**Kick-off: robot vacuum cleaner with mop**

Our retail customers want a low-priced robot for flats with hard floors and short carpets. It vacuums, and it also mops. Mopping may be a separate run. We plan 60,000 a year.

**What it must do**
- Pass under furniture with 85 mm of free height, and pass and turn between chair legs 400 mm apart.
- Weigh no more than 3 kg, ready to vacuum.
- Run 90 minutes on a charge at an average draw of 25 W, with 2 kPa of suction.
- Travel at 0.25 m/s and cross door strips 10 mm high.
- Reach the dust along walls.
- Hold 0.3 litre of dust, up to 0.3 kg.
- Mop for 45 minutes on one filling, wetting the floor with up to 5 ml a minute.
- Never drive off a stair, and touch furniture gently.

**What it must fit**
- Our existing charging dock gives 19 V and 0.6 A through two sprung contacts. They are 86 mm apart, 54 mm behind the robot's front edge, and work 8 to 12 mm above the floor. The dock sends infrared beams at 38 kHz.
- A full charge may take 8 hours.

**Use and care**
- Indoors, with dust, hair and some water.
- The owner must be able to clear hair from everything that sweeps or swivels, and empty the dust, without tools.

**Standards**
- IEC 60335 for household appliances. Plastics that enclose the battery and power electronics must not carry a flame.

**Cost**
- Factory cost of 70 euros, with battery and without dock.

Processes and suppliers are open.

**Design reasoning**

## What the floor and the furniture demand

Three loads size the drives. The first is steady travel on carpet, for which I allow 0.15 N m at each wheel. The second is the 10 mm door strip. I estimate 8.8 N on each tyre; a 68 mm tyre climbing 10 mm has a lever of √(34² − 24²) = 24 mm, so it needs 0.21 N m. The third is a jam in a brush or the roller, which the electronics must cut off.

## Low enough for the sofa: no turret

A scanning turret would map best, but one standing 20 mm proud of a 76 mm body makes 96 mm, over the 85 mm limit, and it strains the 70 euros. I steer by a gyroscope and wheel counts instead.

The body is 320 mm across and 76 mm high. The battery, four 18650 cells in a square, stands 37 mm tall on a door in the underside. The main board lies partly above it, at 59 mm, under the top deck. The caster and dock pads are in front, the wheels in the middle, the roller behind them and a removable container at the rear.

## One bay for dust or water

Carrying dust and water together would save the owner a change. The room behind the roller is about 9,400 mm² by 49 mm, or 0.46 l; the shallow space above the roller has to carry the air to the fan. Dust takes 0.3 l and 45 minutes of water takes 0.225 l, before filter, pump and partition. They don't fit, so a dustbin and a tank share the bay, its rails and the same catch. The price is that the robot can't vacuum while it mops.

In the tank, a 5 ml/min pump with a check valve stands in a dry compartment. A wick would be cheaper but would keep wetting the floor when the robot stops.

## Wheels that stay down on a door strip

The roller frame is 8 mm above the floor. A 10 mm strip under it lifts the body 2 mm, and rigid wheels would hang in the air. Each wheel therefore sits on a trailing arm 57.9 mm long that swings 24.5°, a drop of 24 mm.

The arm is also the gearbox, which saves a separate bracket. It swings on the 36 mm sleeve round its motor and on a 10 mm journal outboard. An extension spring gives 335 N mm at ride height, or 335 / 57.9 = 5.8 N at the tyre. On carpet the drive's reaction adds 150 / 57.9 = 2.6 N. Together that is 8.4 N, barely under the estimated 8.8, so whether the arm stays on its stop has to be checked on the weighed robot; if it lifts, the spring must be softer.

Four stages give 78.8:1. The 6,500 rpm motor turns the wheel at 82.5 rpm, or 0.29 m/s. Its 4 W is 5.9 mN m, which gives 0.46 N m before losses and about 0.39 at 96% a mesh, against the 0.21 needed.

## One family of small gears

All geared drives use module 0.6 and 12-tooth pinions. The largest cluster gear serves wheels, side brushes and roller, five in each robot, so one mould replaces three. Acetal and nylon alternate at the loaded meshes. The roller motor's pinion is brass, because that motor runs hot.

Gear pins are pressed into the cases, and their spacing scatters by more than 0.1 mm. Each lid therefore locates on one round seat, and the last pin gets a slot pointing at it. Two close round seats would jam.

## Sweeping to the wall and into the mouth

Two side brushes of 72 mm radius stand at the front corners and reach 13 mm past the body's flanks. Each motor gives 1.5 W at 5,150 rpm, or 2.8 mN m. Through 33.8:1 that is 94 mN m before losses, against 45 allowed.

The roller alternates four rubber fins with four rows of bristles, 88 tufts in all. The bristles reach 1 mm below floor level and the fins 0.5 mm. Its 9 W motor gives 9.5 mN m, and 62 through 6.5:1, against 40 allowed. A floating housing would follow uneven floors better, but it needs a sliding air seal and more parts; I fix the housing for cost.

## Two kilopascals from a 48 mm impeller

At 22,000 rpm the rim moves at 55 m/s, and ρu² is 1.2 × 55² = 3.6 kPa. The fan must turn 55% of that into pressure, which is plausible for a closed impeller in a scroll. The scroll stands on three rubber dampers. Soft foam seals both mouths of the bin; a stiffer seal would fight the catch.

## Moulds, because of the number

At 60,000 a year, even a 60,000-euro mould adds only one euro a robot in the first year. Nearly all shaped parts are injection moulded, so walls are mostly 1.5 to 2.5 mm and ribs have 0.6° of draft.

- Chassis, top cover and battery door are flame-retardant ABS, for the standard. Wheel covers, bumper, roller housing and fan duct are too, and the bumper's window is flame-retardant polycarbonate. These grades cost more, but all five also close the space round the main board, where plain ones could carry a flame.
- Arm and roller gearboxes are glass-filled nylon, for stiffness round the pins.
- Side gearboxes are acetal, since the brush shaft runs directly in them.
- Bin and lid are tinted polycarbonate, so the dust shows.
- Axles and caster stem are cold headed, dock pads stamped, and seals and the bin's flap die cut.

Motors, fan motor, battery, pump, pleated filter, bearings, switches and screws are bought.

## Power and leads

The pack holds 14.4 V × 3.0 Ah = 43.2 Wh. Peak current is 4.2 A, behind a 5 A fuse and a side switch that cuts all drives. The charger holds 0.5 A.

Sockets line the edge of the main board. The wheel leads have slack at the arm pivots, and the top cover's leads lie in loops, so the cover can stand beside the body while they are plugged in.

## Building it and clearing hair

Sensors, pads and caster go into the chassis first. Wheel arms enter from below and their covers close the bearings. Side brush drives, roller drive and fan drop in from above, then the main board. Six screws from below hold the top cover. Bumper, battery, roller, frame, brushes and bin follow.

The owner pulls off the side brushes and the caster by hand. Two latches free the roller frame; the roller then slides 7.2 mm off its square drive and lifts out.

## Check against the brief

- **Height 85 mm:** met, 76 mm.
- **Chair legs 400 mm:** met for the body. The brushes sweep 346 mm in straight travel. The axle is 20 mm behind the body's centre, so the body turns in 360 mm; the bristle tips would need 428 mm, and bend against the legs.
- **Mass 3 kg:** met on an estimate of 2.5 kg; to be weighed.
- **90 minutes:** 43.2 / 25 = 1.7 h, so the pack may lose 13% with age; to be tested. But at 2 kPa the fan takes 16 W and the allowed loads 10 at their shafts; the average draw has to be worked out, and above 28.8 W the pack must grow. Cells of 2.6 Ah and the same size would give 37.4 / 25 = 1.5 h, with no reserve.
- **Suction 2 kPa:** to be tested.
- **Speed 0.25 m/s:** met by calculation, about 0.29 m/s.
- **Short carpets:** to be tested; the wheels have 0.39 N m for the 0.15 allowed, but the brush hubs touch the pile.
- **10 mm strip:** not met. The wheels have the torque, but on a square edge they need a grip of 24 / 24 = 1.0, still to be proved. Before that, the caster cup is 4 mm and the brush hubs 1.5 mm above the floor, and they meet the strip first. The cup, and the hubs with the chassis cones above them, need gentler slopes that begin above 10 mm and lift the nose; the angle has to be worked out from the tyres' grip, which must also push the caster's roller up the last 4 mm.
- **Wall dust:** the brushes reach it; pickup to be tested.
- **Dust 0.3 l and 0.3 kg:** to be tested. There is room for about 0.35 l below the filter tray, and 3 N rests on two rails. But the bin's mouth begins about 21 mm above its floor, and dust reaches that edge at about 0.2 l, so a full bin with an open mouth could spill back. A soft flap, 0.3 mm thick, therefore lies over the mouth inside the bin, and the air stream lifts it; its cost in suction, and whether it still lifts under the last 0.1 l, are to be tested.
- **Mopping 45 minutes:** met by calculation; about 0.28 l lasts 56 minutes at 5 ml/min.
- **Stairs:** to be tested. Floor sensors look down at the front and sides, and switches report a dropped wheel. Nothing looks down behind, so the robot may reverse only over floor it has just crossed. Set on its dock by hand, it would back out over floor it hasn't crossed, so its program lets it leave only a dock that it drove onto itself.
- **Gentle touch:** to be tested. The bumper moves 4 mm and signals after 1.5. Stopping from 0.29 m/s in the 2.5 mm left would take 17 m/s², beyond the tyres' grip, so the obstacle sensors must slow it before contact.
- **Dock:** contact positions met, with the pads 86 mm apart and 9.8 mm up; charging takes 8.4 of its 11.4 W, before the charger's losses; homing to be tested.
- **Charge in 8 hours:** 3.0 / 0.5 = 6 h, plus the final taper; to be tested.
- **Care without tools:** met for brushes, roller, caster and bin.
- **Some water:** to be tested; its ways in have to be traced.
- **IEC 60335:** to be tested, with flame-retardant housings round the battery and the main board. The cliff holders and the scroll that carries the fan's driver are plain ABS in the model and must change to that grade.
- **70 euros:** not costed. No turret, shared gears, one bay and a fixed roller housing serve it.

Three more weak spots remain. At the 0.4 N m peak the last pinion's teeth carry 400 / 13.2 = 30 N, about 45 MPa at the root, so their life needs a test. The arm's middle gear pin stands on its boss alone; its tilt at that peak must be calculated. Changing a wheel arm means taking off the bumper's strip first, because it hides a screw.

The model that follows doesn't have the gentler slopes on the caster cup, the brush hubs and the cones yet, nor the flame-retardant grade in the cliff holders and the scroll, and I hold its release for them.

design.py (build123d, millimetres) builds the pieces and their assembly, and ends with product, the parts list, where each made piece names the folder of its shop programs. Its other words: bodies: what moves as one, the first standing still; joins: how the copies of a body hold; joints: a tree, each at 0 in the pose drawn; stops: copies that meet at the end of a range; couples: gears, screws, belts and cables; springs: their two ends; cables: drawn only; order: each copy with the way it comes from, and how far; show: about six seconds of the product at work; beside: lies by the product; bends: pressed aside as the other moves; limbs: a latch, tab or flap that bends as part of its piece; yearly: how many are made in a year; spec: the ratings, loads, sizes and flows of such a product; drives: what moves each axis; tools: tool points with their payload. Part 1 of 4:

FILE: design.py
"""Sizes are in the robot's own frame: origin on the floor under the middle of the body, X forward, Y left, Z up."""

from functools import cache
from math import acos, atan2, cos, degrees, dist, pi, radians, sin, tan

from build123d import *


# Moulding; the energy directors of welded seams are left out
WALL, THIN = 2, 1.5
DRAFT, RIB_DRAFT = 1, 0.6
SEAM, LEAD_IN = 0.2, 0.4
# Tapping screws by diameter: pilot hole, clearance hole, boss, head diameter, head height
TINY, SMALL, MEDIUM, LARGE = 2, 2.2, 2.6, 2.9
PILOT = {TINY: 1.6, SMALL: 1.7, MEDIUM: 2.0, LARGE: 2.3}
CLEAR = {SMALL: 2.5, MEDIUM: 2.9, LARGE: 3.2}
BOSS = {SMALL: 4.6, MEDIUM: 5.4, LARGE: 6}
HEAD = {TINY: (3.8, 1.7), SMALL: (4.2, 1.8), MEDIUM: (4.9, 2.1), LARGE: (5.5, 2.4)}

# Body
BODY_R, HEIGHT = 160, 76
UNDER = 12
FLOOR = UNDER + WALL
FLAT_R, SKIRT_R, SKIRT_Z, WALL_TOP = 135, 159.2, 24, 66
STEP_R, LEDGE_R, LEDGE_Z, NOSE_R, NOSE_TOP = 133, 137, 20, 149.5, 29
SPLIT_X, NOSE_WALLS = -9, [(37, 44), (49, 54), (87, 94)]
CEILING, DECK = 70.8, 73.8
PANEL_R, RIM_R, RIM_Z, BAY_TOP = 134, 138, 69.8, 68.5
POSTS = [(84, 53), (-14, 143), (-97, 110)]
POST_TOP, POST_BORE, POST_COLLAR = 59, 7, 2.5
TIES = [((-14, 131.8), (-14, 162), 48), ((-34, 131.8), (-41, 158), 48), ((-97, 89.5), (-97, 110), 48), ((-97, 110), (-108, 122), 48), ((-56.2, 99), (-97, 99), 33), ((84, 53), (96, 22.5), 33)]
CROSS_TIES = [((66.4, -6), (82, -6)), ((32, -81), (32, -61)), ((62, 53), (62, 13)), ((62, 53), (84, 53))]
CUP_D, CUP_SEAT, CUP_TOP = 8, 14.2, 15.5
SPEAKER, SPEAKER_D, SPEAKER_Z = (-69, 117), 20, 20
RAMP_X = -65
VENT_ANGLES, VENT_Z = range(106, 128, 3), 48
SWITCH_ANGLE, SWITCH_R, SWITCH_Z, SWITCH_AT, JACK_AT = -121, 157.2, 45, 7, -9

# Keys
KEYS = [(x, 0) for x in range(14, 66, 17)]
KEY_D, KEY_STRIP_W = 10, 36
KEY_BOARD_X, KEY_BOARD_W, KEY_BOARD_Z, SMALL_BOARD_T = (-19, 82), 22, 65.8, 1.2
TACT_HEIGHT, KEY_PLAY = 2.5, 0.2  # PTS810 switches, which close after 0.15
KEY_SCREWS = [(3, 0), (77, 0)]

# Bumper
BUMPER_END, BUMPER_TRAVEL, BUMPER_TOP_R = -3, 4, 141
FLANGE_R, FLANGE_Y = 142, 98
WINDOW_Z, WINDOW_ANGLE = (42, 60), 68
STRIP_R, STRIP_Z = (136, 153.8), (13.8, 17.1)
STRIP_SCREW_R, STRIP_ANGLES, STRIP_SEAT = 147, (9, 35, 60, 85), 16
PUSH_Y, PUSH_Z, PUSH_X = 45, 34.5, (130, 148.5)
VANE_Y, VANE_X, GATE_X, GATE_Z = 26, 141.5, 133.6, 30  # a vane cuts its beam after 1.5 of travel

# Sensors
CLIFFS = [(139, 0), (145, 75), (145, -75)]  # radius, angle
CLIFF_SIZE, CLIFF_Z, CLIFF_RIM = (10, 26), 14, 25
FLOOR_EYE, FLOOR_EYE_SIZE, FLOOR_EYE_TOP = (128.5, 32), (12, 13), 20
CLIFF_BOARD, CLIFF_PANE, CLIFF_TUBE, CLIFF_TUBES = (7.6, 22), (7.4, 9), (6.4, 8), [(0, 5.3), (0, -5.3)]
BOARD_PLAY = 0.4  # round a small board in its seat, for its outline's scatter and the glue
EYE_ANGLES, EYE_R, EYE_Z, EYE_POST_TOP = (0, 28, 60, -28, -60), 145.5, 44.5, 55.5
EYE_BOARD, HOOD_W, HOOD_DEPTH, HOOD_PEGS = (14, 22), 17, 5.3, [(3, 6.2), (3, -6.2)]
EYE_TUBES, BEACON_AT = [(-3.3, 5.1), (-3.3, -5.1)], (3.3, 0)

# Battery, its door and the charging pads
DOOR = (3, 81, -65, 28)
DOOR_SCREWS = [(74, 15), (74, -47)]
DOOR_TABS, GRIP_RIBS = (-50, 12), range(-21, -6, 3)
LABEL = (5, 57, -62, 24)
PACK, PACK_AT, PACK_ROOF = (37, 70, 37), (46, -24), 53  # four 18650 cells
PLUG_BAY, PLUG_AT, PLUG_ROOF = (12, 28, -19, -1), (18, -10), 32  # the pack's plug lies under the door
PAD_AT, PAD_SIZE, PAD_CORNER, PAD_Z, PAD_T = (106, 43), (19, 23), 2.5, 9.8, 0.46
PAD_TAB_W, PAD_BEND_R, PAD_FOLD = 6, 0.4, 2.5

# Main board
BOARD_X, BOARD_Y, BOARD_CORNER, BOARD_T = (45, 125), 63, 20, 1.6
BOARD_SCREWS = [(62, -40), (62, 0), (112, 15), (112, -15)]
SOCKETS = {  # the middle of each mouth on the board's edge, and the way it faces
    "battery": (45, -50, 180), "side panel": (45, -29, 180), "pump": (45, -11, 180), "keys": (45, 2.5, 180), "roller": (45, 17, 180), "fan": (45, 30, 180),
    "left wheel": (60, 63, 90), "speaker": (75, 63, 90), "left brush": (96, 63, 90), "left sensors": (115, 53, 45), "left pad": (125, 30, 0), "front cliff": (125, 17, 0),
    "obstacles": (125, 0, 0), "right pad": (125, -30, 0), "right sensors": (115, -53, -45), "right brush": (96, -63, -90), "right wheel": (70, -63, -90)}
KEY_SOCKET, BIN_SENSOR = (22, 0), (-16.5, 0)

# Gears: one module and one pinion serve all three kinds of drive
MODULE, PRESSURE_ANGLE, SHIFT, BACKLASH = 0.6, 20, 0.25, 0.1
PINION, FIRST, SECOND, THIRD, FINAL, ROLLER_TEETH = 12, 28, 34, 39, 44, 24
FACE, STACK = 3.7, 8.3
GEAR_Z = WALL + 0.3
CASE_DEPTH, LID_T = 10.9, 1.8
LID_TOP = CASE_DEPTH + LID_T
PIN_D, PIN_LENGTH, PIN_Z, PIN_BOSS, PIN_BOSS_TOP = 2, 12, 1, 3.8, 4
PEG_D, PEG_LENGTH = 2.2, 4
SEAT_PLAY, SEAT_FLOAT, SEAT_CONE = 0.02, 0.15, 0.5  # a gear pin's seat in a lid: its play, the float each way of a slotted or wide one, and its lead-in
MOTOR_SHAFT, SHAFT_KNURL, MOTOR_PILOT, MOTOR_D, MOTOR_HOLES = 2, 2.08, 6.2, 32, 22
ROLLER_SHAFT, ROLLER_KNURL, ROLLER_PINION_BORE = 2.3, 2.33, 2.36
PITCHES = {teeth: MODULE * (PINION + teeth) / 2 for teeth in (FIRST, SECOND, THIRD, FINAL)}

# Drive wheels
TYRE_D, TYRE_W, TRACK, RIM_D, TREAD_BLOCKS = 68, 19, 210, 60, 30
PIVOT_X, PIVOT_Z, DROP = 38, TYRE_D / 2, 24.5
ARM_Y, ARM_R = 115.3, 16.5
ARM_AXES = [sum(list(PITCHES.values())[:k]) for k in range(5)]
ARM_LENGTH = ARM_AXES[-1]
ARM_SCREWS, ARM_PEGS = [(x, y) for x in (17, 48) for y in (13.6, -13.6)], [(33.5, 13.6), (33.5, -13.6)]
SLEEVE_R, SLEEVE_LENGTH, WHEEL_MOTOR_LENGTH = 18, 17, 22
JOURNAL_D, JOURNAL_Y, PIVOT_PLAY = 10, (128.3, 131), 0.12  # the arm's outer pivot, and the play all round both
AXLE_D, AXLE_SEAT_D, AXLE_LENGTH, AXLE_BOSS, BUSH = 5, 4.5, 26, 8.3, (8, 4)
HUB_END, HUB_BORE, HUB_DEPTH = ARM_Y - AXLE_BOSS - TRACK / 2 - 0.3, AXLE_SEAT_D - 0.1, 8.5  # drilled, for the knurl of the axle
LUG_R, SPRING_Z, SPRING_POST_X, SPRING_POST_Z, HOOK = 25, 6, -32, 57.5, 4.2
WELL_REAR, WELL_Y, WELL_TAIL_Y, SLOT_REAR, TOWER_FRONT = -55.5, (91, 116.5, 130.6), 82, -38, 24.45
COVER_X, COVER_Y, COVER_SCREWS = 15, 67, [(51, 74), (23, 74)]
COVER_EAR, COVER_EAR_ROOT, COVER_EAR_W, COVER_EAR_TOP = (58.5, 131.5), (53, 126), 7, LEDGE_Z + WALL  # the cover's outer screw lies under the bumper's strip
STOP_Z, ARCH_R = PIVOT_Z + ARM_R, TYRE_D / 2 + 1.1
DROP_SWITCH, SWITCH_HOLES, SWITCH_T = (21.5, 132), 6.5, 5.8
FINGER, FINGER_D, FINGER_TOP = (-6.5, 21), 4, LID_TOP  # presses the switch in the last 4 of the drop

# Side brushes
BRUSH_AT, BRUSH_R, BRUSH_HUB_D, BRUSH_ARM_R, BRUSH_SQUARE = (80, 101), 72, 20, 19, 5.5
TUFT_ROOT, TUFT_Z, TUFT_DROOP, TUFT_T = 12, 4.6, 6, 1.5
BRUSH_ANGLES, BRUSH_BEAD_Z, BRUSH_BEAD = (190, 165), 7.6, 0.45
CONE_AT, CONE_R, CONE_TIP_R, CONE_Z = (72, 95), 25, 12, 7
SIDE_CASE_Z, SIDE_ANGLES, SIDE_SEAT, SIDE_MOTOR_LENGTH = 22.5, (-90, -58, 50), 14.4, 19.5
SIDE_SCREWS, SIDE_BOSS_TOP, SIDE_MOTOR_TURN = [(99, 104), (66, 72)], SIDE_CASE_Z + CASE_DEPTH - WALL, 110
SIDE_PEGS = [(63.8, 91), (100.1, 64.2)]

# Roller
ROLLER_X, ROLLER_Z, ROLLER_D, CORE_D, CORE_HALF = -42, 21, 44, 22, 64.8  # the bristles bite 1 into the floor, the fins 0.5
ROWS, ROW_TWIST, ROW_TUFTS = 4, 54, 11
CORE_HOLE, FIN_KEYS, FIN_KEY_DEPTH = 2.5, (8, 30, 52), 2
PLUG_D, PLUG_DEPTH, FLANGE_D, ROLLER_END = 15, 13.5, 26, 66
ROLLER_SQUARE, SQUARE_LENGTH, ROLLER_SLIDE = 7.5, 7, 7.2  # it goes in that far off its place and is slid onto the square
ROLLER_BEARING, BEARING_Z, ROLLER_HUB_D, ROLLER_PIN, ROLLER_BUSH = (10, 15, 4), -0.5, 18, (3, 20), (6, 5)  # 6700 bearing
STUB_DEPTH = ROLLER_PIN[1] - ROLLER_BUSH[1] - 0.3  # drilled, for the pin's knurl
TUNNEL_R, TUNNEL_Y, TUNNEL_REAR, TUNNEL_END = 25, 67, -74, 76.2
SLANT, MOUTH_X, MOUTH_Y = 27, -64.6, 28  # the mouth lies on a face at 45 degrees, SLANT from the roller's axis
HOUSING_SCREWS, HOUSING_EAR_Z = [(-12, -12), (-12, 70), (-62, 82)], 21
CAP_D, CAP_Y = 10, (66.5, 73.9)
ROLLER_ANGLES, ROLLER_MOTOR_D, ROLLER_MOTOR_LENGTH, ROLLER_MOTOR_HOLES = (39, -10, 10), 28, 38, 17
ROLLER_CASE_SCREWS, ROLLER_LID_SCREWS, ROLLER_PEGS = [(15.2, 21.5), (-26, 1.5)], [(14, -4.4), (37.2, 22.4)], [(-2, 12.5), (43.5, -2.2)]
FRAME, FRAME_Z, OPENING = (-73, -18, -82, 82), 8, (-62.6, -22.5, -69, 69)
FRAME_BAR_Z, FRAME_TABS = 11.2, (-45, 45)
LIP_SCREWS, LIP_SPIGOT = [(-68.5, y) for y in (-62, -22, 22, 62)], 3.8
LATCH_Y, LATCH_W, LATCH_Z, LATCH_BARB, HOOK_ROOT = 42, 13, 16.5, 1, FRAME[1] - 1.15

# Fan
MOUTH_GASKET, DUCT_GASKET = (16, 56, 4), (9.5, 52, 3.5)  # opening and web
FAN_AT, IMPELLER_D, BLADES, EYE_D = (14, 52), 48, 9, 22
SCROLL_R, SCROLL_OFFSET, SCROLL_Z, SCROLL_TOP = 28.5, 3.5, 35, 50.5
SCROLL_EARS, DUCT_SCREWS = [(-8, 83), (44, 66), (18, 17)], [(12, 83), (38.5, 38.5)]
FAN_PLATE_Z, FAN_SCREW_R, FAN_SHAFT = 23, 15, 3
DAMPER_BORE, DAMPER_WAIST, DAMPER_D, DAMPER_LIP = 4, 6, 8, 1.5
DUCT_Y, DUCT_TOP = (22, 74), 62

# Caster
CASTER_X, CASTER_D, CASTER_TRAIL, CASTER_ANGLE = 106, 46, 6, -60
CASTER_ROLLER, CASTER_PIN = (20, 22), (3, 32)
CASTER_WELL_Z, STEM_D, STEM_Z = 34, 4, (26, 55.5)

# Dustbin and water tank, which share the rear bay
BAY_FRONT, BAY_Y, FLARE_X, FLARE = -25, 88, -112, 0.35
BIN_GAP, BIN_FRONT, BIN_SOLE_Y, BIN_R, BIN_WALL = 1.5, -76, 82, 157.2, 2.5
SHELF_Z, BIN_TOP, GLIDE_Y, GLIDE_Z, RAIL_PLAY = 49, 64, 50, 68, 0.15
MOUTH_FLAP, FLAP_LIFT = (-8, 10.6, 16, 0.3), 25  # its tip, fold and glued end along the slanted wall, and its thickness; degrees
GASKET_T, GASKET_GAP, SEAL_W = 3, 2, 3.5  # soft EPDM foam, 10 kPa when squeezed 33%: the bin latches with 10 N, and so does its lid
RAIL_END, FASCIA_Y = -106, 92
RAMP_LENGTH, RAMP_RISE = 8, 3  # ramps that lead the bin and the tank onto the rails
MAGNET, MAGNET_Z = (8, 3), 59
GRIP_R, GRIP_Y, SKID_X, SKID_PEG, DIMPLE_X = 142, 33, -132, 3.6, -108
LATCH_BOX_X, LATCH_BOX_Y, BUTTON_X, BUTTON_Y, BUTTON_TRAVEL = -126, 36.2, -136, 18, 2.5
BOX_WALL, BOX_SEAM = (1.4, -2.4), -0.7  # the latch box's wall, and the seam that lies on top of it
NOSE_X, NOSE_Y, NOSE_W = (-133.5, -130), 26, 9
STEM_X, STEM_SEAT, STEM_STOP = -146, 48, 27.5
HINGE, HINGE_R, SEAL_FRONT = (-30, 65.7), 2.2, -35
TAB_X, TAB_Y, TAB_W, TAB_T, BARB_Z, BARB_W, BARB = -100, 86.1, 12, 1.5, 54, 6, 0.85  # the lid's two catches
TAB_LIFT = 6  # degrees
TRAY_Z, TRAY_FRONT, FILTER, FILTER_Z = 56, -50, (-119, -83, -65, 65), 48
TANK_WALL_X, PUMP_AT, PORTS, INTAKE = -97, (-87.5, -25), [(-87, -70), (-87, 15)], (-106, -70)
TANK_FRONT, TANK_CORNER, TANK_SCREWS = -40, 8, [(-139, 44), (-139, -44), (-126, 70), (-126, -70), (-47, 78), (-47, -78)]
FILLER, FILLER_D, PLUG_FLAP, PLUG_STUD = (-110, 68), 14, (-121, -64, 57, 79), (-71, 68)
CONTACT_AT, CONTACT_SIZE, CONTACT_PITCH, LEAF_LENGTH = (-51, -38), (10, 14), 7, 18
MOP_X, MOP_R, MOP_NOTCH, MOP_EAR_X = -11, 157, (-64, 89), -49  # in the bay it clears the pickup lip and the dropped wheels
MOP_T, MOP_PLATE_Z = 3, (3, 5.5)
OUTLETS, HOOK_TAPES = range(-56, 57, 28), [(-75, 108), (-75, -108), (-140, 0)]

TANK_LIES = (102, -234, -160)
SPARES_LIE = [(-18, -248, 0, 0), (-8, -302, 135, -2.2)]


# Outlines


def polar(r, angle, about=(0, 0)):
    return about[0] + r * cos(radians(angle)), about[1] + r * sin(radians(angle))


def pair(*points):
    """Points on the left side, each with its twin on the right."""
    return [(x, side * y) for x, y in points for side in (1, -1)]


def both(outline, about=Plane.XZ):
    """An outline on the left side, and its twin on the right."""
    return Sketch([*outline.faces(), *outline.mirror(about).faces()])


def swung(outline, angles):
    return Sketch([face for angle in angles for face in (Rot(Z=angle) * outline).faces()])


def discs(d, *centres):
    with BuildSketch() as s:
        with Locations(*(centres or [(0, 0)])):
            Circle(d / 2)
    return s.sketch


def poly(*corners, r=0):
    with BuildSketch() as s:
        Polygon(*corners, align=None)
        if r:
            fillet(s.vertices(), r)
    return s.sketch


def rect(x0, x1, y0, y1, r=0):
    return poly((x0, y0), (x1, y0), (x1, y1), (x0, y1), r=r)


def tiles(length, width, *centres, r=0):
    return Sketch([rect(x - length / 2, x + length / 2, y - width / 2, y + width / 2, r).face() for x, y in centres or [(0, 0)]])


def wrap(*circles):
    """The belt line round circles (centre, radius) that are listed anticlockwise."""
    runs = []
    for (a, ra), (b, rb) in zip(circles, circles[1:] + circles[:1]):
        out = degrees(atan2(b[1] - a[1], b[0] - a[0]) - acos((ra - rb) / dist(a, b)))
        runs.append((polar(ra, out, a), polar(rb, out, b)))
    with BuildSketch() as s:
        with BuildLine():
            for (start, end), (following, _) in zip(runs, runs[1:] + runs[:1]):
                run = Line(start, end)
                TangentArc(end, following, tangent=run % 1)
        make_face()
    return s.sketch


def slot(a, b, width):
    return wrap((a, width / 2), (b, width / 2))


def grown(box, by):
    return box[0] - by, box[1] + by, box[2] - by, box[3] + by


def leaning(r, z):
    """The radius at height z of a side wall that has radius r at the skirt."""
    return r + (z - SKIRT_Z) * (BODY_R - SKIRT_R) / (WALL_TOP - SKIRT_Z)


# Features: each works on the part that is being built

CUT, KEEP = Mode.SUBTRACT, Mode.INTERSECT


def prisms(outline, z0, z1, draft=DRAFT, plane=Plane.XY):
    """Extrusions of an outline that lies at z0; they narrow by the draft toward z1."""
    neutral, solids = Plane((0, 0, z0), z_dir=(0, 0, z1 - z0)), []
    for face in outline.faces():
        solid = Solid.extrude(Pos(Z=z0) * face, (0, 0, z1 - z0))
        if draft:
            solid = solid.draft([f for f in solid.faces() if abs(f.normal_at().Z) < 0.5], neutral, draft)
        solids.append(plane * solid)
    return solids


def pad(outline, z0, z1, draft=DRAFT, plane=Plane.XY, mode=Mode.ADD):
    add(prisms(outline, z0, z1, draft, plane), mode=mode)


def rib(outline, z0, z1, plane=Plane.XY):
    pad(outline, z0, z1, RIB_DRAFT, plane)


def pocket(outline, z0, z1, draft=RIB_DRAFT, plane=Plane.XY):
    pad(outline, z0, z1, draft, plane, CUT)


def holes(d, centres, z0, z1, plane=Plane.XY):
    pocket(discs(d, *centres), z0, z1, 0, plane)


def drilled_hole(d, mouth, floor):
    """A blind hole on the Z axis that ends in the drill's point."""
    spin((0, mouth), (d / 2, mouth), (d / 2, floor), (0, floor + (0.3 * d if floor > mouth else -0.3 * d)), mode=CUT)


def pilots(screw, centres, mouth, floor, stiff=False):
    """Cored holes for tapping screws; a stiff, glass-filled plastic takes wider ones."""
    pocket(discs(PILOT[screw] + 0.25 * stiff, *centres), mouth, floor)


def lead_ins(d, centres, mouth, way, size=LEAD_IN):
    """Cones at the mouths of holes that run up (1) or down (-1) from there."""
    pocket(discs(d + 2 * size, *centres), mouth, mouth + way * (size + 0.1), 45)


def bosses(screw, centres, z0, z1):
    """Screw bosses that stand on z0; they have their size at the free end."""
    pad(discs(BOSS[screw], *centres), z1, z0, -RIB_DRAFT)


def across(profile, y0, y1, mode=Mode.ADD):
    """A profile in X and Z, drawn out along Y."""
    pad(profile, -y0, -y1, 0, Plane.XZ, mode)


def spin(*profile, mode=Mode.ADD):
    """A profile of (radius, height), revolved about Z."""
    revolve(Plane.XZ * poly(*profile), Axis.Z, mode=mode)


def radial(angle):
    """The plane that faces outward at that angle: its x runs round the body, its y up."""
    return Plane((0, 0, 0), x_dir=(*polar(1, angle + 90), 0), z_dir=(*polar(1, angle), 0))


def handed(part, side):
    return part if side > 0 else mirror(part, Plane.XZ)


# Gear trains


def tip_r(teeth):
    return MODULE * (teeth / 2 + 1 + (SHIFT if teeth == PINION else -SHIFT))


@cache
def gear_outline(teeth):
    """Involute teeth, one of them on +X; pinions are shifted out and wheels in."""
    shift, play = (SHIFT, 0) if teeth == PINION else (-SHIFT, BACKLASH)
    pressure, tip = radians(PRESSURE_ANGLE), tip_r(teeth)
    base, root = MODULE * teeth / 2 * cos(pressure), tip - 2.25 * MODULE

    def half_tooth(r):
        roll = acos(min(base / r, 1))
        return degrees((pi / 2 + 2 * shift * tan(pressure) - play / MODULE) / teeth + tan(pressure) - pressure - tan(roll) + roll)

    foot = base if teeth == PINION else root
    with BuildSketch() as s:
        edges = []
        for k in range(teeth):
            at = 360 * k / teeth
            for side in (-1, 1):
                edges.append(Edge.make_three_point_arc(*(polar(r, at + side * half_tooth(r)) for r in (foot, (foot + 2 * tip) / 3 - 0.1, tip))))
                if foot > root:
                    edges.append(Edge.make_line(*(polar(r, at + side * half_tooth(r)) for r in (root, foot))))
            edges.append(Edge.make_line(polar(tip, at - half_tooth(tip)), polar(tip, at + half_tooth(tip))))
            edges.append(Edge.make_line(polar(root, at + half_tooth(root)), polar(root, at + 360 / teeth - half_tooth(root))))
        make_face(edges)
    return s.sketch


def train(start, pitches, angles):
    """The axes of a gear train, each a pitch from the last in its direction."""
    axes = [start]
    for pitch, angle in zip(pitches, angles):
        axes.append(polar(pitch, angle, axes[-1]))
    return axes


def meshed(angles, stages, start=0):
    """How far each gear of a train is turned to mesh with the one before; stages are (teeth before, own teeth)."""
    turns = [start]
    for line, (before, own) in zip(angles, stages):
        turns.append(line + 180 + 180 / own - (turns[-1] - line) * before / own)
    return turns


ARM_TRAIN = [(x, 0) for x in reversed(ARM_AXES)]  # axle, three clusters, motor
SIDE_TRAIN = train(BRUSH_AT, [PITCHES[FINAL], PITCHES[THIRD], PITCHES[SECOND]], SIDE_ANGLES)  # brush, two clusters, motor
IDLER_PITCH = MODULE * ((ROLLER_TEETH + THIRD) / 2 - 2 * SHIFT)
ROLLER_TRAIN = train((0, 0), [IDLER_PITCH, PITCHES[THIRD], PITCHES[THIRD]], ROLLER_ANGLES)  # roller, idler, cluster, motor
SIDE_MOTOR_SCREWS = [polar(r, SIDE_MOTOR_TURN, SIDE_TRAIN[-1]) for r in (MOTOR_HOLES / 2, -MOTOR_HOLES / 2)]
ROLLER_MOTOR_SCREWS = [polar(r, ROLLER_ANGLES[-1] + 90, ROLLER_TRAIN[-1]) for r in (ROLLER_MOTOR_HOLES / 2, -ROLLER_MOTOR_HOLES / 2)]
AXLE_AT = polar(ARM_LENGTH, 180 + DROP, (PIVOT_X, PIVOT_Z))
STRIP_SCREWS = pair(*(polar(STRIP_SCREW_R, angle) for angle in STRIP_ANGLES))
FAN_SCREWS = [polar(FAN_SCREW_R, angle, FAN_AT) for angle in (0, 120, 240)]
SPRING_POST = (SPRING_POST_X, ARM_Y + SPRING_Z)
SWITCH_PEG, SWITCH_SCREW = [(DROP_SWITCH[0], DROP_SWITCH[1] + y) for y in (-SWITCH_HOLES / 2, SWITCH_HOLES / 2)]


# The body


def rear_half(inset=0):
    return rect(-280, SPLIT_X - inset, -280, 280)


@cache
def skin(inset):
    """The lower body as one solid: its outside, or what lies that far inside it."""
    top = WALL_TOP + 3 * inset
    nose_edge = (leaning(NOSE_R, top + 4) - inset, top) if inset else (NOSE_R - 0.1, NOSE_TOP)
    with BuildPart() as p:
        spin((0, UNDER + inset), (FLAT_R - inset / 4, UNDER + inset), (SKIRT_R - 1.25 * inset, SKIRT_Z + 0.6 * inset), (leaning(SKIRT_R, top) - 1.25 * inset, top), (0, top))
        with BuildPart(mode=KEEP):
            rib(rear_half(1.3 * inset), LEDGE_Z, 0)
            pad(rear_half(1.3 * inset), LEDGE_Z, HEIGHT, -RIB_DRAFT if inset else RIB_DRAFT)
        spin((0, UNDER + inset), (STEP_R - 0.7 * inset, UNDER + inset), (LEDGE_R - 0.7 * inset, LEDGE_Z + inset), (NOSE_R - 1.1 * inset, LEDGE_Z + inset), nose_edge, (0, nose_edge[1]))
        for side in (1, -1):  # the cones that the side brushes stand on
            rings = [(BRUSH_AT, CONE_TIP_R - 0.8 * inset, CONE_Z + inset), (CONE_AT, CONE_R - inset, UNDER + 0.3 + inset), (CONE_AT, CONE_R - inset + 0.2, LEDGE_Z + 1 + inset)]
            loft([Pos(x, side * y, z) * discs(2 * r) for (x, y), r, z in rings], ruled=True)
    return p.part


@cache
def tray():
    with BuildPart() as p:
        add(skin(0))
        add(skin(WALL), mode=CUT)
    return p.part


def bay_outline(inset, front, corner=0):
    """The rear bay seen from above; it flares at its mouth."""
    y, rear = BAY_Y - inset, -BODY_R - 10
    wide = y + FLARE * (FLARE_X - rear)
    with BuildSketch() as s:
        Polygon((front, y), (FLARE_X, y), (rear, wide), (rear, -wide), (FLARE_X, -y), (front, -y), align=None)
        if corner:
            fillet(s.vertices().group_by(Axis.X)[-1], corner)
    return s.sketch


def rail_ramps():
    """What is taken off the rear ends of the bay's rails."""
    ramp = poly((RAIL_END, UNDER + 0.5), (RAIL_END + 6, FLOOR), (RAIL_END + 6, FLOOR + 1), (RAIL_END - 6, FLOOR + 1), (RAIL_END - 6, FLOOR))
    return prisms(ramp, -BAY_Y, BAY_Y, 0, Plane.XZ)


def well_outline(grow=0):
    """The left wheel's well: room for the tyre, the arm and the motor."""
    inner, middle, outer = WELL_Y
    rear, front = PIVOT_X - SLEEVE_R - 0.8 - grow, PIVOT_X + SLEEVE_R + 0.8 + grow
    return poly((WELL_REAR - grow, inner - grow), (rear, inner - grow), (rear, WELL_TAIL_Y - grow), (front, WELL_TAIL_Y - grow), (front, outer + grow),
                (SLOT_REAR - grow, outer + grow), (SLOT_REAR - grow, middle + grow), (WELL_REAR - grow, middle + grow), r=2)


def tower_outline():
    return rect(SLOT_REAR - 2.2, TOWER_FRONT, ARM_Y - 3, WELL_Y[2] + 2.2)


def vent_slots():
    return prisms(swung(rect(BODY_R - 4, BODY_R + 2, -1.8, 1.8), VENT_ANGLES), WALL_TOP + 1, VENT_Z)


def cover_outline(grow=0):
    front = PIVOT_X + SLEEVE_R + 0.8
    return rect(COVER_X - grow, front + grow, COVER_Y - grow, WELL_Y[0] + grow, r=6 + grow)


def cover_ear(grow=0):
    """The ear that reaches from the left wheel cover's outer end into the nose's ledge."""
    return slot(COVER_EAR_ROOT, COVER_EAR, COVER_EAR_W + 2 * grow)


def cliff_outlines(grow, flange=0):
    return Sketch([(Rot(Z=angle) * tiles(CLIFF_SIZE[0] + 2 * grow, CLIFF_SIZE[1] + 2 * (grow + flange), (r, 0), r=2 + grow)).face() for r, angle in CLIFFS])


def floor_eye_outlines(grow):
    r, angle = FLOOR_EYE
    return swung(tiles(FLOOR_EYE_SIZE[0] + 2 * grow, FLOOR_EYE_SIZE[1] + 2 * grow, (r, 0), r=1 + grow), (angle, -angle))


def screw_cups(centres):
    """Sunk seats for the screws of a cover in the underside."""
    pad(discs(CUP_D, *centres), FLOOR - 0.5, CUP_TOP)
    holes(HEAD[MEDIUM][0] + 0.7, centres, UNDER - 1, CUP_SEAT)
    holes(CLEAR[MEDIUM], centres, UNDER, CUP_TOP + 1)


@cache
def chassis_fittings():
    """What stands on the chassis floor, trimmed to the skin."""
    root, sunk = UNDER + 0.5, DOOR_SCREWS + pair(*COVER_SCREWS)
    with BuildPart() as p:
        # Bay walls
        rib(bay_outline(-2.8, BAY_FRONT + 4) - bay_outline(0.5, 0), root, WALL_TOP)
        # Wheel wells, each with a tower that stops the arm both ways
        rib(both(well_outline(2.2)), CONE_Z, PIVOT_Z)
        rib(both(tower_outline() & rect(-BODY_R, BODY_R, WELL_Y[1] - 0.2, BODY_R)), CONE_Z, STOP_Z + WALL)
        bosses(LARGE, pair(SPRING_POST), STOP_Z + 1, SPRING_POST_Z - 0.6)
        rib(both(slot(DROP_SWITCH, SWITCH_SCREW, 5.2)), root, STOP_Z + WALL)
        rib(discs(1.9, *pair(SWITCH_PEG)), STOP_Z + 1, STOP_Z + 6)
        # Seats for the wheel covers and the battery door
        pad(both(cover_outline(2)), root, FLOOR + WALL)
        pad(rect(*grown(DOOR, 2), r=4), root, FLOOR + WALL)
        pad(discs(CUP_D + 3.6, *sunk), root, CUP_TOP + WALL)
        bosses(MEDIUM, sunk, FLOOR, CUP_TOP + 8.5)
        pad(both(cover_ear(THIN)), root, COVER_EAR_TOP + WALL)
        bosses(MEDIUM, pair(COVER_EAR), COVER_EAR_TOP, COVER_EAR_TOP + 8)
        rib(both(slot(COVER_EAR, polar(2.5, EYE_ANGLES[2], COVER_EAR), BOSS[SMALL])), COVER_EAR_TOP, NOSE_TOP)  # ties the boss to the nose's wall
        # Battery pocket, the bay for its plug, and the caster well
        rib(rect(*grown(PLUG_BAY, 2.2), r=3.2), root, PLUG_ROOF + WALL)
        rib(tiles(PACK[0] + 6, PACK[1] + 6, PACK_AT, r=3.2), root, PACK_ROOF + WALL)
        rib(discs(CASTER_D + 5.6, (CASTER_X, 0)), root, CASTER_WELL_Z + WALL)
        rib(discs(STEM_D + 4.6, (CASTER_X, 0)), CASTER_WELL_Z + 1, STEM_Z[1] + WALL)
        rib(both(slot((CASTER_X, 2), BOARD_SCREWS[2], 1.6)), CASTER_WELL_Z + 1, PACK_ROOF)
        # Posts for the top cover and bosses for the board, the fan, the roller housing and the side gears
        rib(discs(POST_BORE + 3.4, *pair(POSTS[0])), root, POST_TOP)
        rib(discs(POST_BORE + 3.4, *pair(*POSTS[1:])), root, POST_TOP + POST_COLLAR)
        bosses(SMALL, BOARD_SCREWS[:2], PACK_ROOF + 1, POST_TOP)
        bosses(SMALL, BOARD_SCREWS[2:], CASTER_WELL_Z + 1, POST_TOP)
        bosses(LARGE, SCROLL_EARS, root, SCROLL_Z - DAMPER_LIP)
        bosses(MEDIUM, HOUSING_SCREWS, root, HOUSING_EAR_Z)
        bosses(MEDIUM, pair(*SIDE_SCREWS), root - 1, SIDE_BOSS_TOP)
        # Ribs that tie the posts and wells to each other
        for start, end, top in TIES:
            rib(both(slot(start, end, 1.8)), root, top)
        for start, end in CROSS_TIES:
            rib(slot(start, end, 1.6), root, PIVOT_Z - 1)
        # Sensor pockets, the speaker's ring and the switch panel
        rib(cliff_outlines(THIN), root, CLIFF_RIM)
        rib(floor_eye_outlines(THIN), root, FLOOR_EYE_TOP)
        rib(discs(SPEAKER_D + 4.4, SPEAKER), root, SPEAKER_Z + 2.6)
        rib(swung(rect(SWITCH_R - 2.2, BODY_R + 5, -20, 20), [SWITCH_ANGLE]), root, SWITCH_Z + 10)
        # Cradles for the bumper's springs and bosses for its light gates
        rib(both(rect(PUSH_X[0] - 2, PUSH_X[0] + 8, PUSH_Y - 5.4, PUSH_Y + 5.4) - rect(PUSH_X[0] + 0.2, PUSH_X[1], PUSH_Y - 3.1, PUSH_Y + 3.1)), root, PUSH_Z + 5)
        bosses(SMALL, pair((GATE_X, VANE_Y)), root, GATE_Z)
        rib(both(rect(GATE_X + 1.5, GATE_X + 8, VANE_Y - 0.9, VANE_Y + 0.9)), root, GATE_Z)
        add(skin(WALL / 2), mode=KEEP)
        with BuildPart():  # the outer cliff pockets stand proud of the nose
            rib(cliff_outlines(THIN), root, CLIFF_RIM)
            pad(discs(2 * BODY_R), LEDGE_Z, HEIGHT, 0, mode=KEEP)
    return p.part


@cache
def wheel_arch():
    """The left wheel's housing: a half drum that keeps the tyre's dirt out of the body."""
    centre = (PIVOT_X - ARM_LENGTH, PIVOT_Z)
    with BuildPart() as p:
        across(discs(2 * ARCH_R + 3.3, centre) + rect(centre[0] + ARCH_R - 2, PIVOT_X, 0, PIVOT_Z + 3), WELL_Y[0] - 3, WELL_Y[1] + 3)
        pad(rect(-100, PIVOT_X - SLEEVE_R - 1.5, WELL_Y[0] - 1.9, WELL_Y[1] + 1.3), PIVOT_Z - 1, HEIGHT, RIB_DRAFT, mode=KEEP)
        with BuildPart():  # the web between the drum and the tower
            rib(tower_outline(), CONE_Z, STOP_Z + WALL)
            pad(rect(0, BODY_R, 0, WELL_Y[1] + 1), PIVOT_Z - 1, HEIGHT, 0, mode=KEEP)
            across(discs(2 * SLEEVE_R + 0.5, (PIVOT_X, PIVOT_Z)) + rect(PIVOT_X - SLEEVE_R - 0.25, 2 * PIVOT_X, 0, PIVOT_Z), 0, BODY_R, CUT)
        with BuildPart(mode=CUT):
            across(discs(2 * ARCH_R, centre) + rect(centre[0] - ARCH_R, centre[0] + ARCH_R, 0, PIVOT_Z), WELL_Y[0] - 3, WELL_Y[1] + 3)
            pad(rect(WELL_REAR, 100, WELL_Y[0], WELL_Y[1], r=2), 0, HEIGHT, RIB_DRAFT, mode=KEEP)
        pocket(rect(SLOT_REAR, 100, ARM_Y - 0.7, BODY_R), 0, STOP_Z)
    return p.part


def sleeve_room(play=PIVOT_PLAY):
    """The left arm's sleeve with its taper, and the play round it."""
    return prisms(discs(2 * (SLEEVE_R + play), (PIVOT_X, PIVOT_Z)), -ARM_Y, -WELL_TAIL_Y, RIB_DRAFT, Plane.XZ)


def journal_room():
    """The groove in the left well's outer wall that the arm's journal slides up, with its round end."""
    r = JOURNAL_D / 2 + PIVOT_PLAY
    way_in = poly((PIVOT_X - r, PIVOT_Z), (PIVOT_X - r - 0.5, UNDER), (PIVOT_X + r + 0.5, UNDER), (PIVOT_X + r, PIVOT_Z))
    with BuildPart() as p:
        across(discs(2 * r, (PIVOT_X, PIVOT_Z)) + way_in, JOURNAL_Y[0] - 1, JOURNAL_Y[1] + 1)
        pad(rect(0, 2 * PIVOT_X, 0, JOURNAL_Y[1] + 0.25), PIVOT_Z + r, 0, -RIB_DRAFT, mode=KEEP)
    return p.part


@cache
def pivot_hoods(wall=2.3):
    """Two half drums, over the left arm's sleeve and over its journal."""
    with BuildPart() as p:
        for d, y0, y1 in ((2 * SLEEVE_R, WELL_Y[0] - 1.8, ARM_Y - 0.2), (JOURNAL_D, JOURNAL_Y[0], WELL_Y[2] + 1.9)):
            with BuildPart():
                across(discs(d + 2 * wall, (PIVOT_X, PIVOT_Z)), 0, BODY_R)
                pad(rect(0, 2 * PIVOT_X, y0, y1), PIVOT_Z, HEIGHT, RIB_DRAFT, mode=KEEP)
    return p.part


@cache
def arm_bearings():
    """The upper halves of the left arm's two bearings, 31 apart; the outer one has cheeks that reach below the journal."""
    with BuildPart() as p:
        add(pivot_hoods())
        rib(rect(PIVOT_X - JOURNAL_D / 2 - 2.3, PIVOT_X + JOURNAL_D / 2 + 2.3, JOURNAL_Y[0], WELL_Y[2] + 1), PIVOT_Z, PIVOT_Z - JOURNAL_D)
        add([*sleeve_room(), journal_room()], mode=CUT)
    return p.part


def switch_recess():
    """The sunk panel in the side wall, with the openings for the switch and the jack."""
    with BuildPart() as p:
        pad(tiles(36, 16, (0, SWITCH_Z), r=3), SWITCH_R, BODY_R + 40, -1, radial(SWITCH_ANGLE))
        pad(tiles(13.4, 8.6, (SWITCH_AT, SWITCH_Z)) + discs(8.2, (JACK_AT, SWITCH_Z)), SWITCH_R - 2.8, SWITCH_R, 0, radial(SWITCH_ANGLE))
    return p.part


def make_chassis():
    sunk = DOOR_SCREWS + pair(*COVER_SCREWS)
    with BuildPart() as p:
        add([tray(), chassis_fittings()])
        with BuildPart():  # the wall behind the bumper, bosses for its strip and posts for the obstacle sensors
            rib(both((discs(2 * NOSE_R - 0.4) - discs(2 * NOSE_R - 5.8)) & Sketch([poly((0, 0), polar(200, a), polar(200, b)).face() for a, b in NOSE_WALLS])), LEDGE_Z + 1, WALL_TOP)
            pad(discs(BOSS[SMALL] + 0.2, *STRIP_SCREWS), LEDGE_Z + 1, STRIP_Z[1])
            rib(discs(BOSS[SMALL] + 0.2, *STRIP_SCREWS), LEDGE_Z + 1, NOSE_TOP)
            rib(swung(both(rect(EYE_R - 2.2, EYE_R + 3.4, 9, 13.6)), EYE_ANGLES), LEDGE_Z + 1, EYE_POST_TOP)
        with BuildPart(mode=CUT):
            # The bay, with a rail at each side, and the roller's opening
            pad(bay_outline(0, BIN_FRONT + 2), FLOOR, HEIGHT, -RIB_DRAFT)
            pad(rect(BIN_FRONT, BAY_FRONT + 6, -BAY_Y, BAY_Y) - discs(8, HOUSING_SCREWS[2]), FLOOR, HEIGHT, -RIB_DRAFT)
            pad(both(poly((-170, 0), (BIN_FRONT, 0), (BIN_FRONT, BIN_SOLE_Y + 0.6), (RAIL_END + 6, BIN_SOLE_Y + 0.6), (RAIL_END, BIN_SOLE_Y + 3), (RAIL_END, BAY_Y), (-170, BAY_Y))), 0, FLOOR, 0)
            add(rail_ramps())
            pad(rect(BIN_FRONT - 1, FRAME[1] - 1, FRAME[2] + 0.4, TUNNEL_END) + cap_pocket(0.1), 0, FLOOR, 0)
            # Wheel wells
            rib(both(well_outline()), 0, STOP_Z)
            add([handed(journal_room(), side) for side in (1, -1)])
            pad(both(cover_outline()), 0, FLOOR, 0)
            rib(both(cover_ear()), UNDER, COVER_EAR_TOP)
            across(poly((RAMP_X, UNDER), (WELL_REAR + 1, UNDER + 1), (WELL_REAR + 1, UNDER - 1), (RAMP_X, UNDER - 1)), -WELL_Y[0] - 1, -WELL_Y[1] + 1)
            # Battery pocket, caster well and recesses round the charging pads
            pad(rect(*DOOR, r=2), 0, FLOOR, 0)
            rib(tiles(PACK[0] + 1.6, PACK[1] + 1.6, PACK_AT, r=1), UNDER, PACK_ROOF)
            rib(rect(*PLUG_BAY, r=1), UNDER, PLUG_ROOF)
            pad(tiles(5.3, 11.3, PLUG_AT), PLUG_ROOF - 1, PLUG_ROOF + 3, 0)
            pad(tiles(13, 8.6, *[(DOOR[0] + 2.5, y) for y in DOOR_TABS]), HEIGHT, FLOOR, 0)
            rib(discs(CASTER_D + 1.8, (CASTER_X, 0)), UNDER - 1, CASTER_WELL_Z)
            pad(tiles(PAD_SIZE[0] + 5, PAD_SIZE[1] + 5, *pair(PAD_AT), r=4), 0, UNDER + 0.5, 0)
        with BuildPart():  # the wheel housings, the hoods that are the arms' upper bearings, and the plinths of the charging pads
            add([handed(hood, side) for hood in (wheel_arch(), arm_bearings()) for side in (1, -1)])
            pad(tiles(PAD_SIZE[0] - 0.6, PAD_SIZE[1] - 1.8, *pair(PAD_AT), r=2), UNDER + 0.6, PAD_Z + PAD_T)
        with BuildPart(mode=CUT):
            # The speaker's seat and holes
            pad(discs(SPEAKER_D - 3, SPEAKER), SPEAKER_Z + 1, UNDER)
            add(skin(WALL), mode=KEEP)
            pad(discs(SPEAKER_D + 0.1, SPEAKER), SPEAKER_Z, HEIGHT, 0)
            pad(discs(1.6, SPEAKER, *[polar(4.5, angle, SPEAKER) for angle in range(0, 360, 60)]), 0, SPEAKER_Z, 0)
            # Slots for the pads' tabs, sensor windows and seats, air slots and the switch panel
            rib(tiles(PAD_SIZE[0] - 5, PAD_SIZE[1] - 9, *pair(PAD_AT), r=1), FLOOR + 1, UNDER + 0.3)
            pad(tiles(PAD_TAB_W + 0.4, 1.3, *pair(*[(PAD_AT[0], PAD_AT[1] + way * (PAD_SIZE[1] / 2 - 0.25)) for way in (1, -1)])), 0, FLOOR + 1, 0)
            for outlines, top, waist in ((cliff_outlines, CLIFF_RIM, LEDGE_Z), (floor_eye_outlines, FLOOR_EYE_TOP, FLOOR + 2)):
                for end in (top + 0.1, 0):
                    pad(outlines((waist - top) * tan(radians(RIB_DRAFT))), waist, end, -RIB_DRAFT)
            pad(cliff_outlines(0.2, THIN), CLIFF_RIM, HEIGHT, -RIB_DRAFT)
            for grow, foot, draft in ((0, EYE_Z, 0), (LEAD_IN, EYE_POST_TOP - 1, 22)):
                pad(swung(tiles(SMALL_BOARD_T + BOARD_PLAY + 2 * grow, EYE_BOARD[1] + BOARD_PLAY + 2 * grow, (EYE_R + SMALL_BOARD_T / 2, 0)), EYE_ANGLES), EYE_POST_TOP, foot, draft)
            add([*vent_slots(), switch_recess()])
            # Wells for the screws of the top cover, the door and the wheel covers
            rib(discs(POST_BORE, *pair(*POSTS)), UNDER - 1, POST_TOP - WALL)
            pad(discs(CUP_D + 0.4, *sunk), UNDER, CUP_TOP, 0)
            pad(discs(BOSS[LARGE] + 0.25, *pair(*POSTS[1:])), POST_TOP, HEIGHT, -RIB_DRAFT)  # collars that locate the top cover
        through = [  # diameter, places, from, to
            (13, pair(BRUSH_AT), 0, FLOOR), (CLEAR[LARGE], pair(*POSTS), UNDER, HEIGHT), (STEM_D + 0.2, [(CASTER_X, 0)], CASTER_WELL_Z - 1, STEM_Z[1])]
        cored = [  # diameter, places, mouth, floor
            (PILOT[SMALL], pair(SPRING_POST), SPRING_POST_Z, STOP_Z - 1), (PILOT[MEDIUM], pair(COVER_EAR), COVER_EAR_TOP - 1, COVER_EAR_TOP + 6.8),
            (PILOT[MEDIUM], sunk, CUP_TOP - 1, CUP_TOP + 7.4), (PILOT[SMALL], STRIP_SCREWS, STRIP_Z[1] - 1, NOSE_TOP - 1.5),
            (PILOT[SMALL], BOARD_SCREWS, POST_TOP, PACK_ROOF + 1), (PILOT[TINY], pair(SWITCH_SCREW), STOP_Z + WALL, STOP_Z - 4),
            (PILOT[MEDIUM], SCROLL_EARS, SCROLL_Z - DAMPER_LIP, FLOOR + 1), (PILOT[MEDIUM], HOUSING_SCREWS, HOUSING_EAR_Z, FLOOR + 0.5),
            (PILOT[MEDIUM], pair(SIDE_SCREWS[1]), SIDE_BOSS_TOP, FLOOR + 0.5), (PILOT[MEDIUM], pair(SIDE_SCREWS[0]), SIDE_BOSS_TOP, LEDGE_Z + WALL),
            (PILOT[SMALL], pair((GATE_X, VANE_Y)), GATE_Z, LEDGE_Z + WALL)]
        add([hole for rows, draft in ((through, 0), (cored, RIB_DRAFT)) for d, places, z0, z1 in rows for hole in prisms(discs(d, *places), z0, z1, draft)], mode=CUT)
        lead_ins(BOSS[LARGE] + 0.3, pair(*POSTS[1:]), POST_TOP + POST_COLLAR, -1, 0.7)
        lead_ins(STEM_D + 0.2, [(CASTER_X, 0)], CASTER_WELL_Z, 1, 0.7)
    return p.part


def make_wheel_cover(side):
    """Closes the well under the motor; its three ribs are the lower halves of the arm's bearings, and it is screwed down at both ends."""
    pivot = (PIVOT_X, PIVOT_Z)
    with BuildPart() as p:
        add(tray())
        with BuildPart(mode=KEEP):
            pad(cover_outline(-SEAM), 0, FLOOR, 0)
            pad(well_outline(-SEAM) & rect(PIVOT_X - 15, 2 * PIVOT_X, 0, BODY_R), 0, LEDGE_Z + 4, RIB_DRAFT)
            rib(cover_ear(-SEAM), UNDER, COVER_EAR_TOP)
        with BuildPart():
            rib(tiles(2 * SLEEVE_R - 6, WALL, (PIVOT_X, ARM_Y - 3), (PIVOT_X, ARM_Y - SLEEVE_LENGTH + 2)), CONE_Z, PIVOT_Z - 11)
            add(skin(WALL / 2), mode=KEEP)
        add(sleeve_room(), mode=CUT)
        across(discs(2 * SLEEVE_R + 0.5, pivot), ARM_Y - 0.6, ARM_Y + 0.3, CUT)
        across(slot(pivot, AXLE_AT, 2 * ARM_R + 0.6), ARM_Y - 0.6, BODY_R, CUT)
        across(discs(2 * ARM_R + 0.8, pivot), ARM_Y - 0.6, BODY_R, CUT)
        pocket(rect(0, PIVOT_X - 5.3, ARM_Y - 0.6, BODY_R), 0, STOP_Z, 0)
        with BuildPart():
            rib(rect(PIVOT_X - JOURNAL_D / 2, PIVOT_X + JOURNAL_D / 2, JOURNAL_Y[0], JOURNAL_Y[0] + 1.8), UNDER, PIVOT_Z - 2.5)
            add(skin(0), mode=KEEP)
            across(discs(JOURNAL_D + 2 * PIVOT_PLAY, pivot), 0, BODY_R, CUT)
        screw_cups(COVER_SCREWS)
        holes(CLEAR[MEDIUM], [COVER_EAR], LEDGE_Z, COVER_EAR_TOP)
    return handed(p.part, side)


def make_battery_door():
    with BuildPart() as p:
        pad(rect(*grown(DOOR, -SEAM), r=2), UNDER, FLOOR, 0)
        for y in DOOR_TABS:  # tabs that hook over the floor
            across(poly((DOOR[0] + 4.5, FLOOR - 0.5), (DOOR[0] + 4.5, FLOOR + 1.6), (DOOR[0] - 1.5, FLOOR + 1.6), (DOOR[0] - 1.5, FLOOR + 0.2), (DOOR[0] + SEAM, FLOOR + 0.2), (DOOR[0] + SEAM, FLOOR - 0.5)), y - 4, y + 4)
        pocket(rect(*grown(LABEL, 0.4), r=2), 0, UNDER + 0.3, 0)
        pocket(tiles(9, 1.4, *[(DOOR_SCREWS[0][0], y) for y in GRIP_RIBS], r=0.6), 0, UNDER + 0.6, 0)
        screw_cups(DOOR_SCREWS)
    return p.part


def make_label():
    with BuildPart() as p:
        pad(rect(*LABEL, r=2), 0, 0.2, 0)
    return p.part


def make_battery_pad():
    with BuildPart() as p:
        pad(tiles(PACK[0] - 7, PACK[1] - 30, r=2), 0, GASKET_T, 0)
    return p.part

def make_charging_pad(folded=True):
    """A plate with two tabs that pass through the floor and are folded over inside."""
    outer, r, top = PAD_SIZE[1] / 2, PAD_BEND_R + PAD_T, FLOOR - PAD_Z
    knee, neck = (outer - r, r), (outer - r, top - PAD_BEND_R)
    bend = lambda at, y0: (discs(2 * r, at) - discs(2 * PAD_BEND_R, at)) & rect(at[0], outer, y0, y0 + r)
    if folded:
        tab = rect(outer - PAD_T, outer, r, neck[1]) + bend(neck, neck[1]) + rect(knee[0] - PAD_FOLD, knee[0], top, top + PAD_T)
    else:
        tab = rect(outer - PAD_T, outer, r, neck[1] + pi / 2 * (r - PAD_T / 2) + PAD_FOLD)
    tab += bend(knee, 0)
    with BuildPart() as p:
        pad(tiles(PAD_SIZE[0], 2 * knee[0], r=PAD_CORNER), 0, PAD_T, 0)
        pad(tab + tab.mirror(Plane.YZ), -PAD_TAB_W / 2, PAD_TAB_W / 2, 0, Plane.YZ)
    return p.part


def rim_profile(inner_r):
    """The sloping rim of the top, from inner_r out to the side wall."""
    shoulder = (BODY_R - 1, RIM_Z + 1)
    return [(inner_r, HEIGHT - (inner_r - RIM_R) * (HEIGHT - shoulder[1]) / (shoulder[0] - RIM_R)), shoulder, (BODY_R - 0.05, RIM_Z)]


def make_top_cover():
    ring = PANEL_R + 0.3
    with BuildPart() as p:
        # The rim of the rear half, then the deck with the ledge that the bumper slides over
        spin((ring + 1, DECK), (ring + 1, HEIGHT), *rim_profile(RIM_R), (BODY_R, WALL_TOP), (BODY_R - WALL, WALL_TOP), (BODY_R - 2.1, BAY_TOP + 0.1), (146, CEILING), (ring + 1, CEILING))
        pad(rear_half(0.5), WALL_TOP, HEIGHT + 1, mode=KEEP)
        spin((0, DECK), (ring, DECK), (ring, HEIGHT), (ring + 2.2, HEIGHT), (ring + 2.3, CEILING), (0, CEILING))
        with BuildPart():
            spin((ring, CEILING + 0.5), (ring + 2, CEILING + 0.5), (ring + 2.3, CEILING), (ring + 2.4, RIM_Z), (146, RIM_Z), (146, RIM_Z - WALL), (ring + 0.1, RIM_Z - WALL))
            pad(rect(SPLIT_X + 2, 200, -200, 200), 0, HEIGHT, 0, mode=KEEP)
        # The bay: headroom, front wall, rails and the ledges that the catch holds on
        pocket(bay_outline(-0.6, BAY_FRONT), 0, BAY_TOP, 0)
        rib(rect(BAY_FRONT + GASKET_GAP, BAY_FRONT + 4.2, -BAY_Y + 1, DUCT_Y[0] - 5), CEILING + 1, SHELF_Z - 1)
        rib(both(rect(-128, BAY_FRONT + 1, GLIDE_Y - 2.2, GLIDE_Y + 2.2) - rect(-126.5, BAY_FRONT - 0.5, GLIDE_Y + 0.7, GLIDE_Y + 3) - rect(-126.5, BAY_FRONT - 0.5, GLIDE_Y - 3, GLIDE_Y - 0.7)), CEILING + 1, GLIDE_Z + RAIL_PLAY)
        rib(both(tiles(2.5, NOSE_W, (NOSE_X[0] - 1.25 - RAIL_PLAY, NOSE_Y))), CEILING + 1, BIN_TOP + WALL + 0.3)
        pocket(tiles(10, 6, (BAY_FRONT + 3, CONTACT_AT[1])), CEILING, 0, -RIB_DRAFT)
        pocket(rect(-170, BUTTON_X - 1.5, -BUTTON_Y - 2, BUTTON_Y + 2, r=8), HEIGHT + 1, WALL_TOP, DRAFT)
        # Stiffening ribs, posts and keys
        rib(both(rect(BAY_FRONT + 6, 120, 16, 17.4) + rect(36, 37.4, 17, 100) + rect(BAY_FRONT + 6, 100, 78, 79.4) + rect(96, 97.4, 0, 79)), CEILING + 1, CEILING - 2)
        bosses(LARGE, pair(POSTS[0]), CEILING + 1, POST_TOP + BOARD_T)
        bosses(LARGE, pair(*POSTS[1:]), CEILING + 0.5, POST_TOP)
        bosses(SMALL, KEY_SCREWS, CEILING + 1, KEY_BOARD_Z + SMALL_BOARD_T)
        pilots(LARGE, pair(*POSTS), POST_TOP, CEILING - 0.5)
        pilots(SMALL, KEY_SCREWS, KEY_BOARD_Z + SMALL_BOARD_T, DECK - 0.9)
        holes(KEY_D + 0.6, KEYS, CEILING - 1, HEIGHT)
        lead_ins(KEY_D + 0.6, KEYS, CEILING, 1)
    return p.part


def make_top_panel():
    with BuildPart() as p:
        spin((0, DECK), (PANEL_R, DECK), (PANEL_R, HEIGHT - 0.5), (PANEL_R - 0.5, HEIGHT), (0, HEIGHT))
        pocket(rect(0, BODY_R, -KEY_STRIP_W / 2, KEY_STRIP_W / 2, r=10), HEIGHT + 1, HEIGHT - 0.5, 10)
        holes(KEY_D + 0.6, KEYS, 0, HEIGHT)
    return p.part


def make_keypad():
    board, span = KEY_BOARD_Z + SMALL_BOARD_T, (KEYS[0][0] - 7.5, KEYS[-1][0] + 7.5, -8, 8)
    with BuildPart() as p:
        pad(rect(*span, r=2), CEILING, board)
        pocket(rect(*grown(span, -THIN), r=1), board - 1, CEILING - 0.7, DRAFT)
        pad(discs(KEY_D, *KEYS), CEILING, HEIGHT - 0.2)
        fillet(p.edges().group_by(Axis.Z)[-1], 0.6)
        pad(discs(5, *KEYS), CEILING - 0.5, board + TACT_HEIGHT + KEY_PLAY)  # plungers over the switches
    return p.part


BUMPER_INSIDE = [(FLANGE_R, 19.1), (155, 19.8), (SKIRT_R - 3, SKIRT_Z), (BODY_R - 3, RIM_Z - 0.7), (BUMPER_TOP_R, rim_profile(BUMPER_TOP_R)[0][1] - 2.1)]


def flange_gaps():
    """Where the bumper has no flange: at its sides and at the front cliff sensor."""
    return discs(2 * STRIP_R[1] - 1) - rect(0, 200, -FLANGE_Y, FLANGE_Y) + rect(-1, CLIFFS[0][0] + 10, -15, 15)


@cache
def bumper_ring():
    with BuildPart() as p:
        spin(*rim_profile(BUMPER_TOP_R), (BODY_R, WALL_TOP), (SKIRT_R, SKIRT_Z), (156.8, 18.1), (FLANGE_R, 17.3), *BUMPER_INSIDE)
        pad(rect(BUMPER_END, 200, -200, 200), 0, HEIGHT, 0, mode=KEEP)
    return p.part


@cache
def window_band():
    """The room of the infrared window; its edges open outward."""
    (low, high), inner, outer = WINDOW_Z, BODY_R - 4, BODY_R + 1
    with BuildPart() as p:
        revolve(Rot(Z=-WINDOW_ANGLE) * (Plane.XZ * poly((inner, low + 0.8), (outer, low), (outer, high), (inner, high - 0.8))), Axis.Z, 2 * WINDOW_ANGLE)
    return p.part


def bumper_slots():
    """Slots that the strip's bosses guide the bumper in; their ends are its stops."""
    width = BOSS[SMALL] + 0.7
    return Sketch([slot((x + 0.24, y), (x + BUMPER_TRAVEL - 0.24, y), width).face() for x, y in STRIP_SCREWS[:4]])


def make_bumper():
    seats = [(side * PUSH_Y, PUSH_Z) for side in (1, -1)]
    with BuildPart() as p:
        add(bumper_ring())
        add(window_band(), mode=CUT)
        pocket(flange_gaps(), 0, LEDGE_Z + 1, 0)
        pocket(bumper_slots(), 0, LEDGE_Z + 0.5, 0)
        with BuildPart():  # spring seats and vanes for the light gates
            pad(discs(8, *seats), BODY_R, PUSH_X[1], plane=Plane.YZ)
            rib(discs(5, *seats), BODY_R, PUSH_X[1] - 7, Plane.YZ)
            rib(tiles(2, 5, (VANE_Y, PUSH_Z + 3), (-VANE_Y, PUSH_Z + 3)), BODY_R, VANE_X, Plane.YZ)
            pad(discs(2 * SKIRT_R - 2), 0, HEIGHT, 0, mode=KEEP)
        pocket(discs(2.4, *seats), PUSH_X[1] - 7, PUSH_X[1] + 1.5, plane=Plane.YZ)
    return p.part


def make_bumper_window():
    with BuildPart() as p:
        add(bumper_ring())
        add(window_band(), mode=KEEP)
    return p.part


def make_bumper_strip():
    (inner, outer), (low, high) = STRIP_R, STRIP_Z
    with BuildPart() as p:
        spin((inner, low), (outer - 4, low), (outer, high - 1.2), (outer, high), (inner + 2.5, high), (inner + 2.4, STRIP_SEAT), (inner, STRIP_SEAT))
        pad(rect(0, 200, -200, 200), 0, HEIGHT, 0, mode=KEEP)
        pocket(cliff_outlines(0.4), high + 1, 0, 0)
        pocket(discs(2 * CONE_R + 1.2, *pair(CONE_AT)), 0, HEIGHT, 0)
        holes(HEAD[SMALL][0] + 0.6, STRIP_SCREWS, 0, STRIP_SEAT)
        holes(CLEAR[SMALL], STRIP_SCREWS, 0, HEIGHT)
    return p.part


def make_cliff_holder():
    """Opaque: sender and receiver each look down a tube of their own, and the wall between them reaches the outer face."""
    length, width = CLIFF_SIZE
    with BuildPart() as p:
        rib(tiles(length, width, r=2), CLIFF_RIM, CLIFF_Z)
        pad(tiles(length, width + 3, r=2), CLIFF_RIM, CLIFF_RIM + 2.4, 0)
        pocket(tiles(*CLIFF_TUBE, *CLIFF_TUBES, r=0.8), CLIFF_RIM + 3, CLIFF_Z)
        pocket(tiles(CLIFF_PANE[0] + 0.15, CLIFF_PANE[1] + 0.15, *CLIFF_TUBES, r=1), 0, CLIFF_Z + 1.2, 0)
        pocket(tiles(CLIFF_BOARD[0] + BOARD_PLAY, CLIFF_BOARD[1] + BOARD_PLAY), CLIFF_RIM + 1.2, CLIFF_RIM + 3, -10)
    return p.part


def make_cliff_lens():
    """An infrared-clear pane that closes one tube."""
    with BuildPart() as p:
        pad(tiles(*CLIFF_PANE, r=1), 0, 1.2, 0)
    return p.part


def make_cliff_board():
    with BuildPart() as p:
        pad(tiles(*CLIFF_BOARD), 0, SMALL_BOARD_T, 0)
    return p.part


def make_obstacle_board():
    with BuildPart() as p:
        pad(tiles(*EYE_BOARD), 0, SMALL_BOARD_T, 0)
        holes(1.6, HOOD_PEGS, 0, SMALL_BOARD_T)
    return p.part
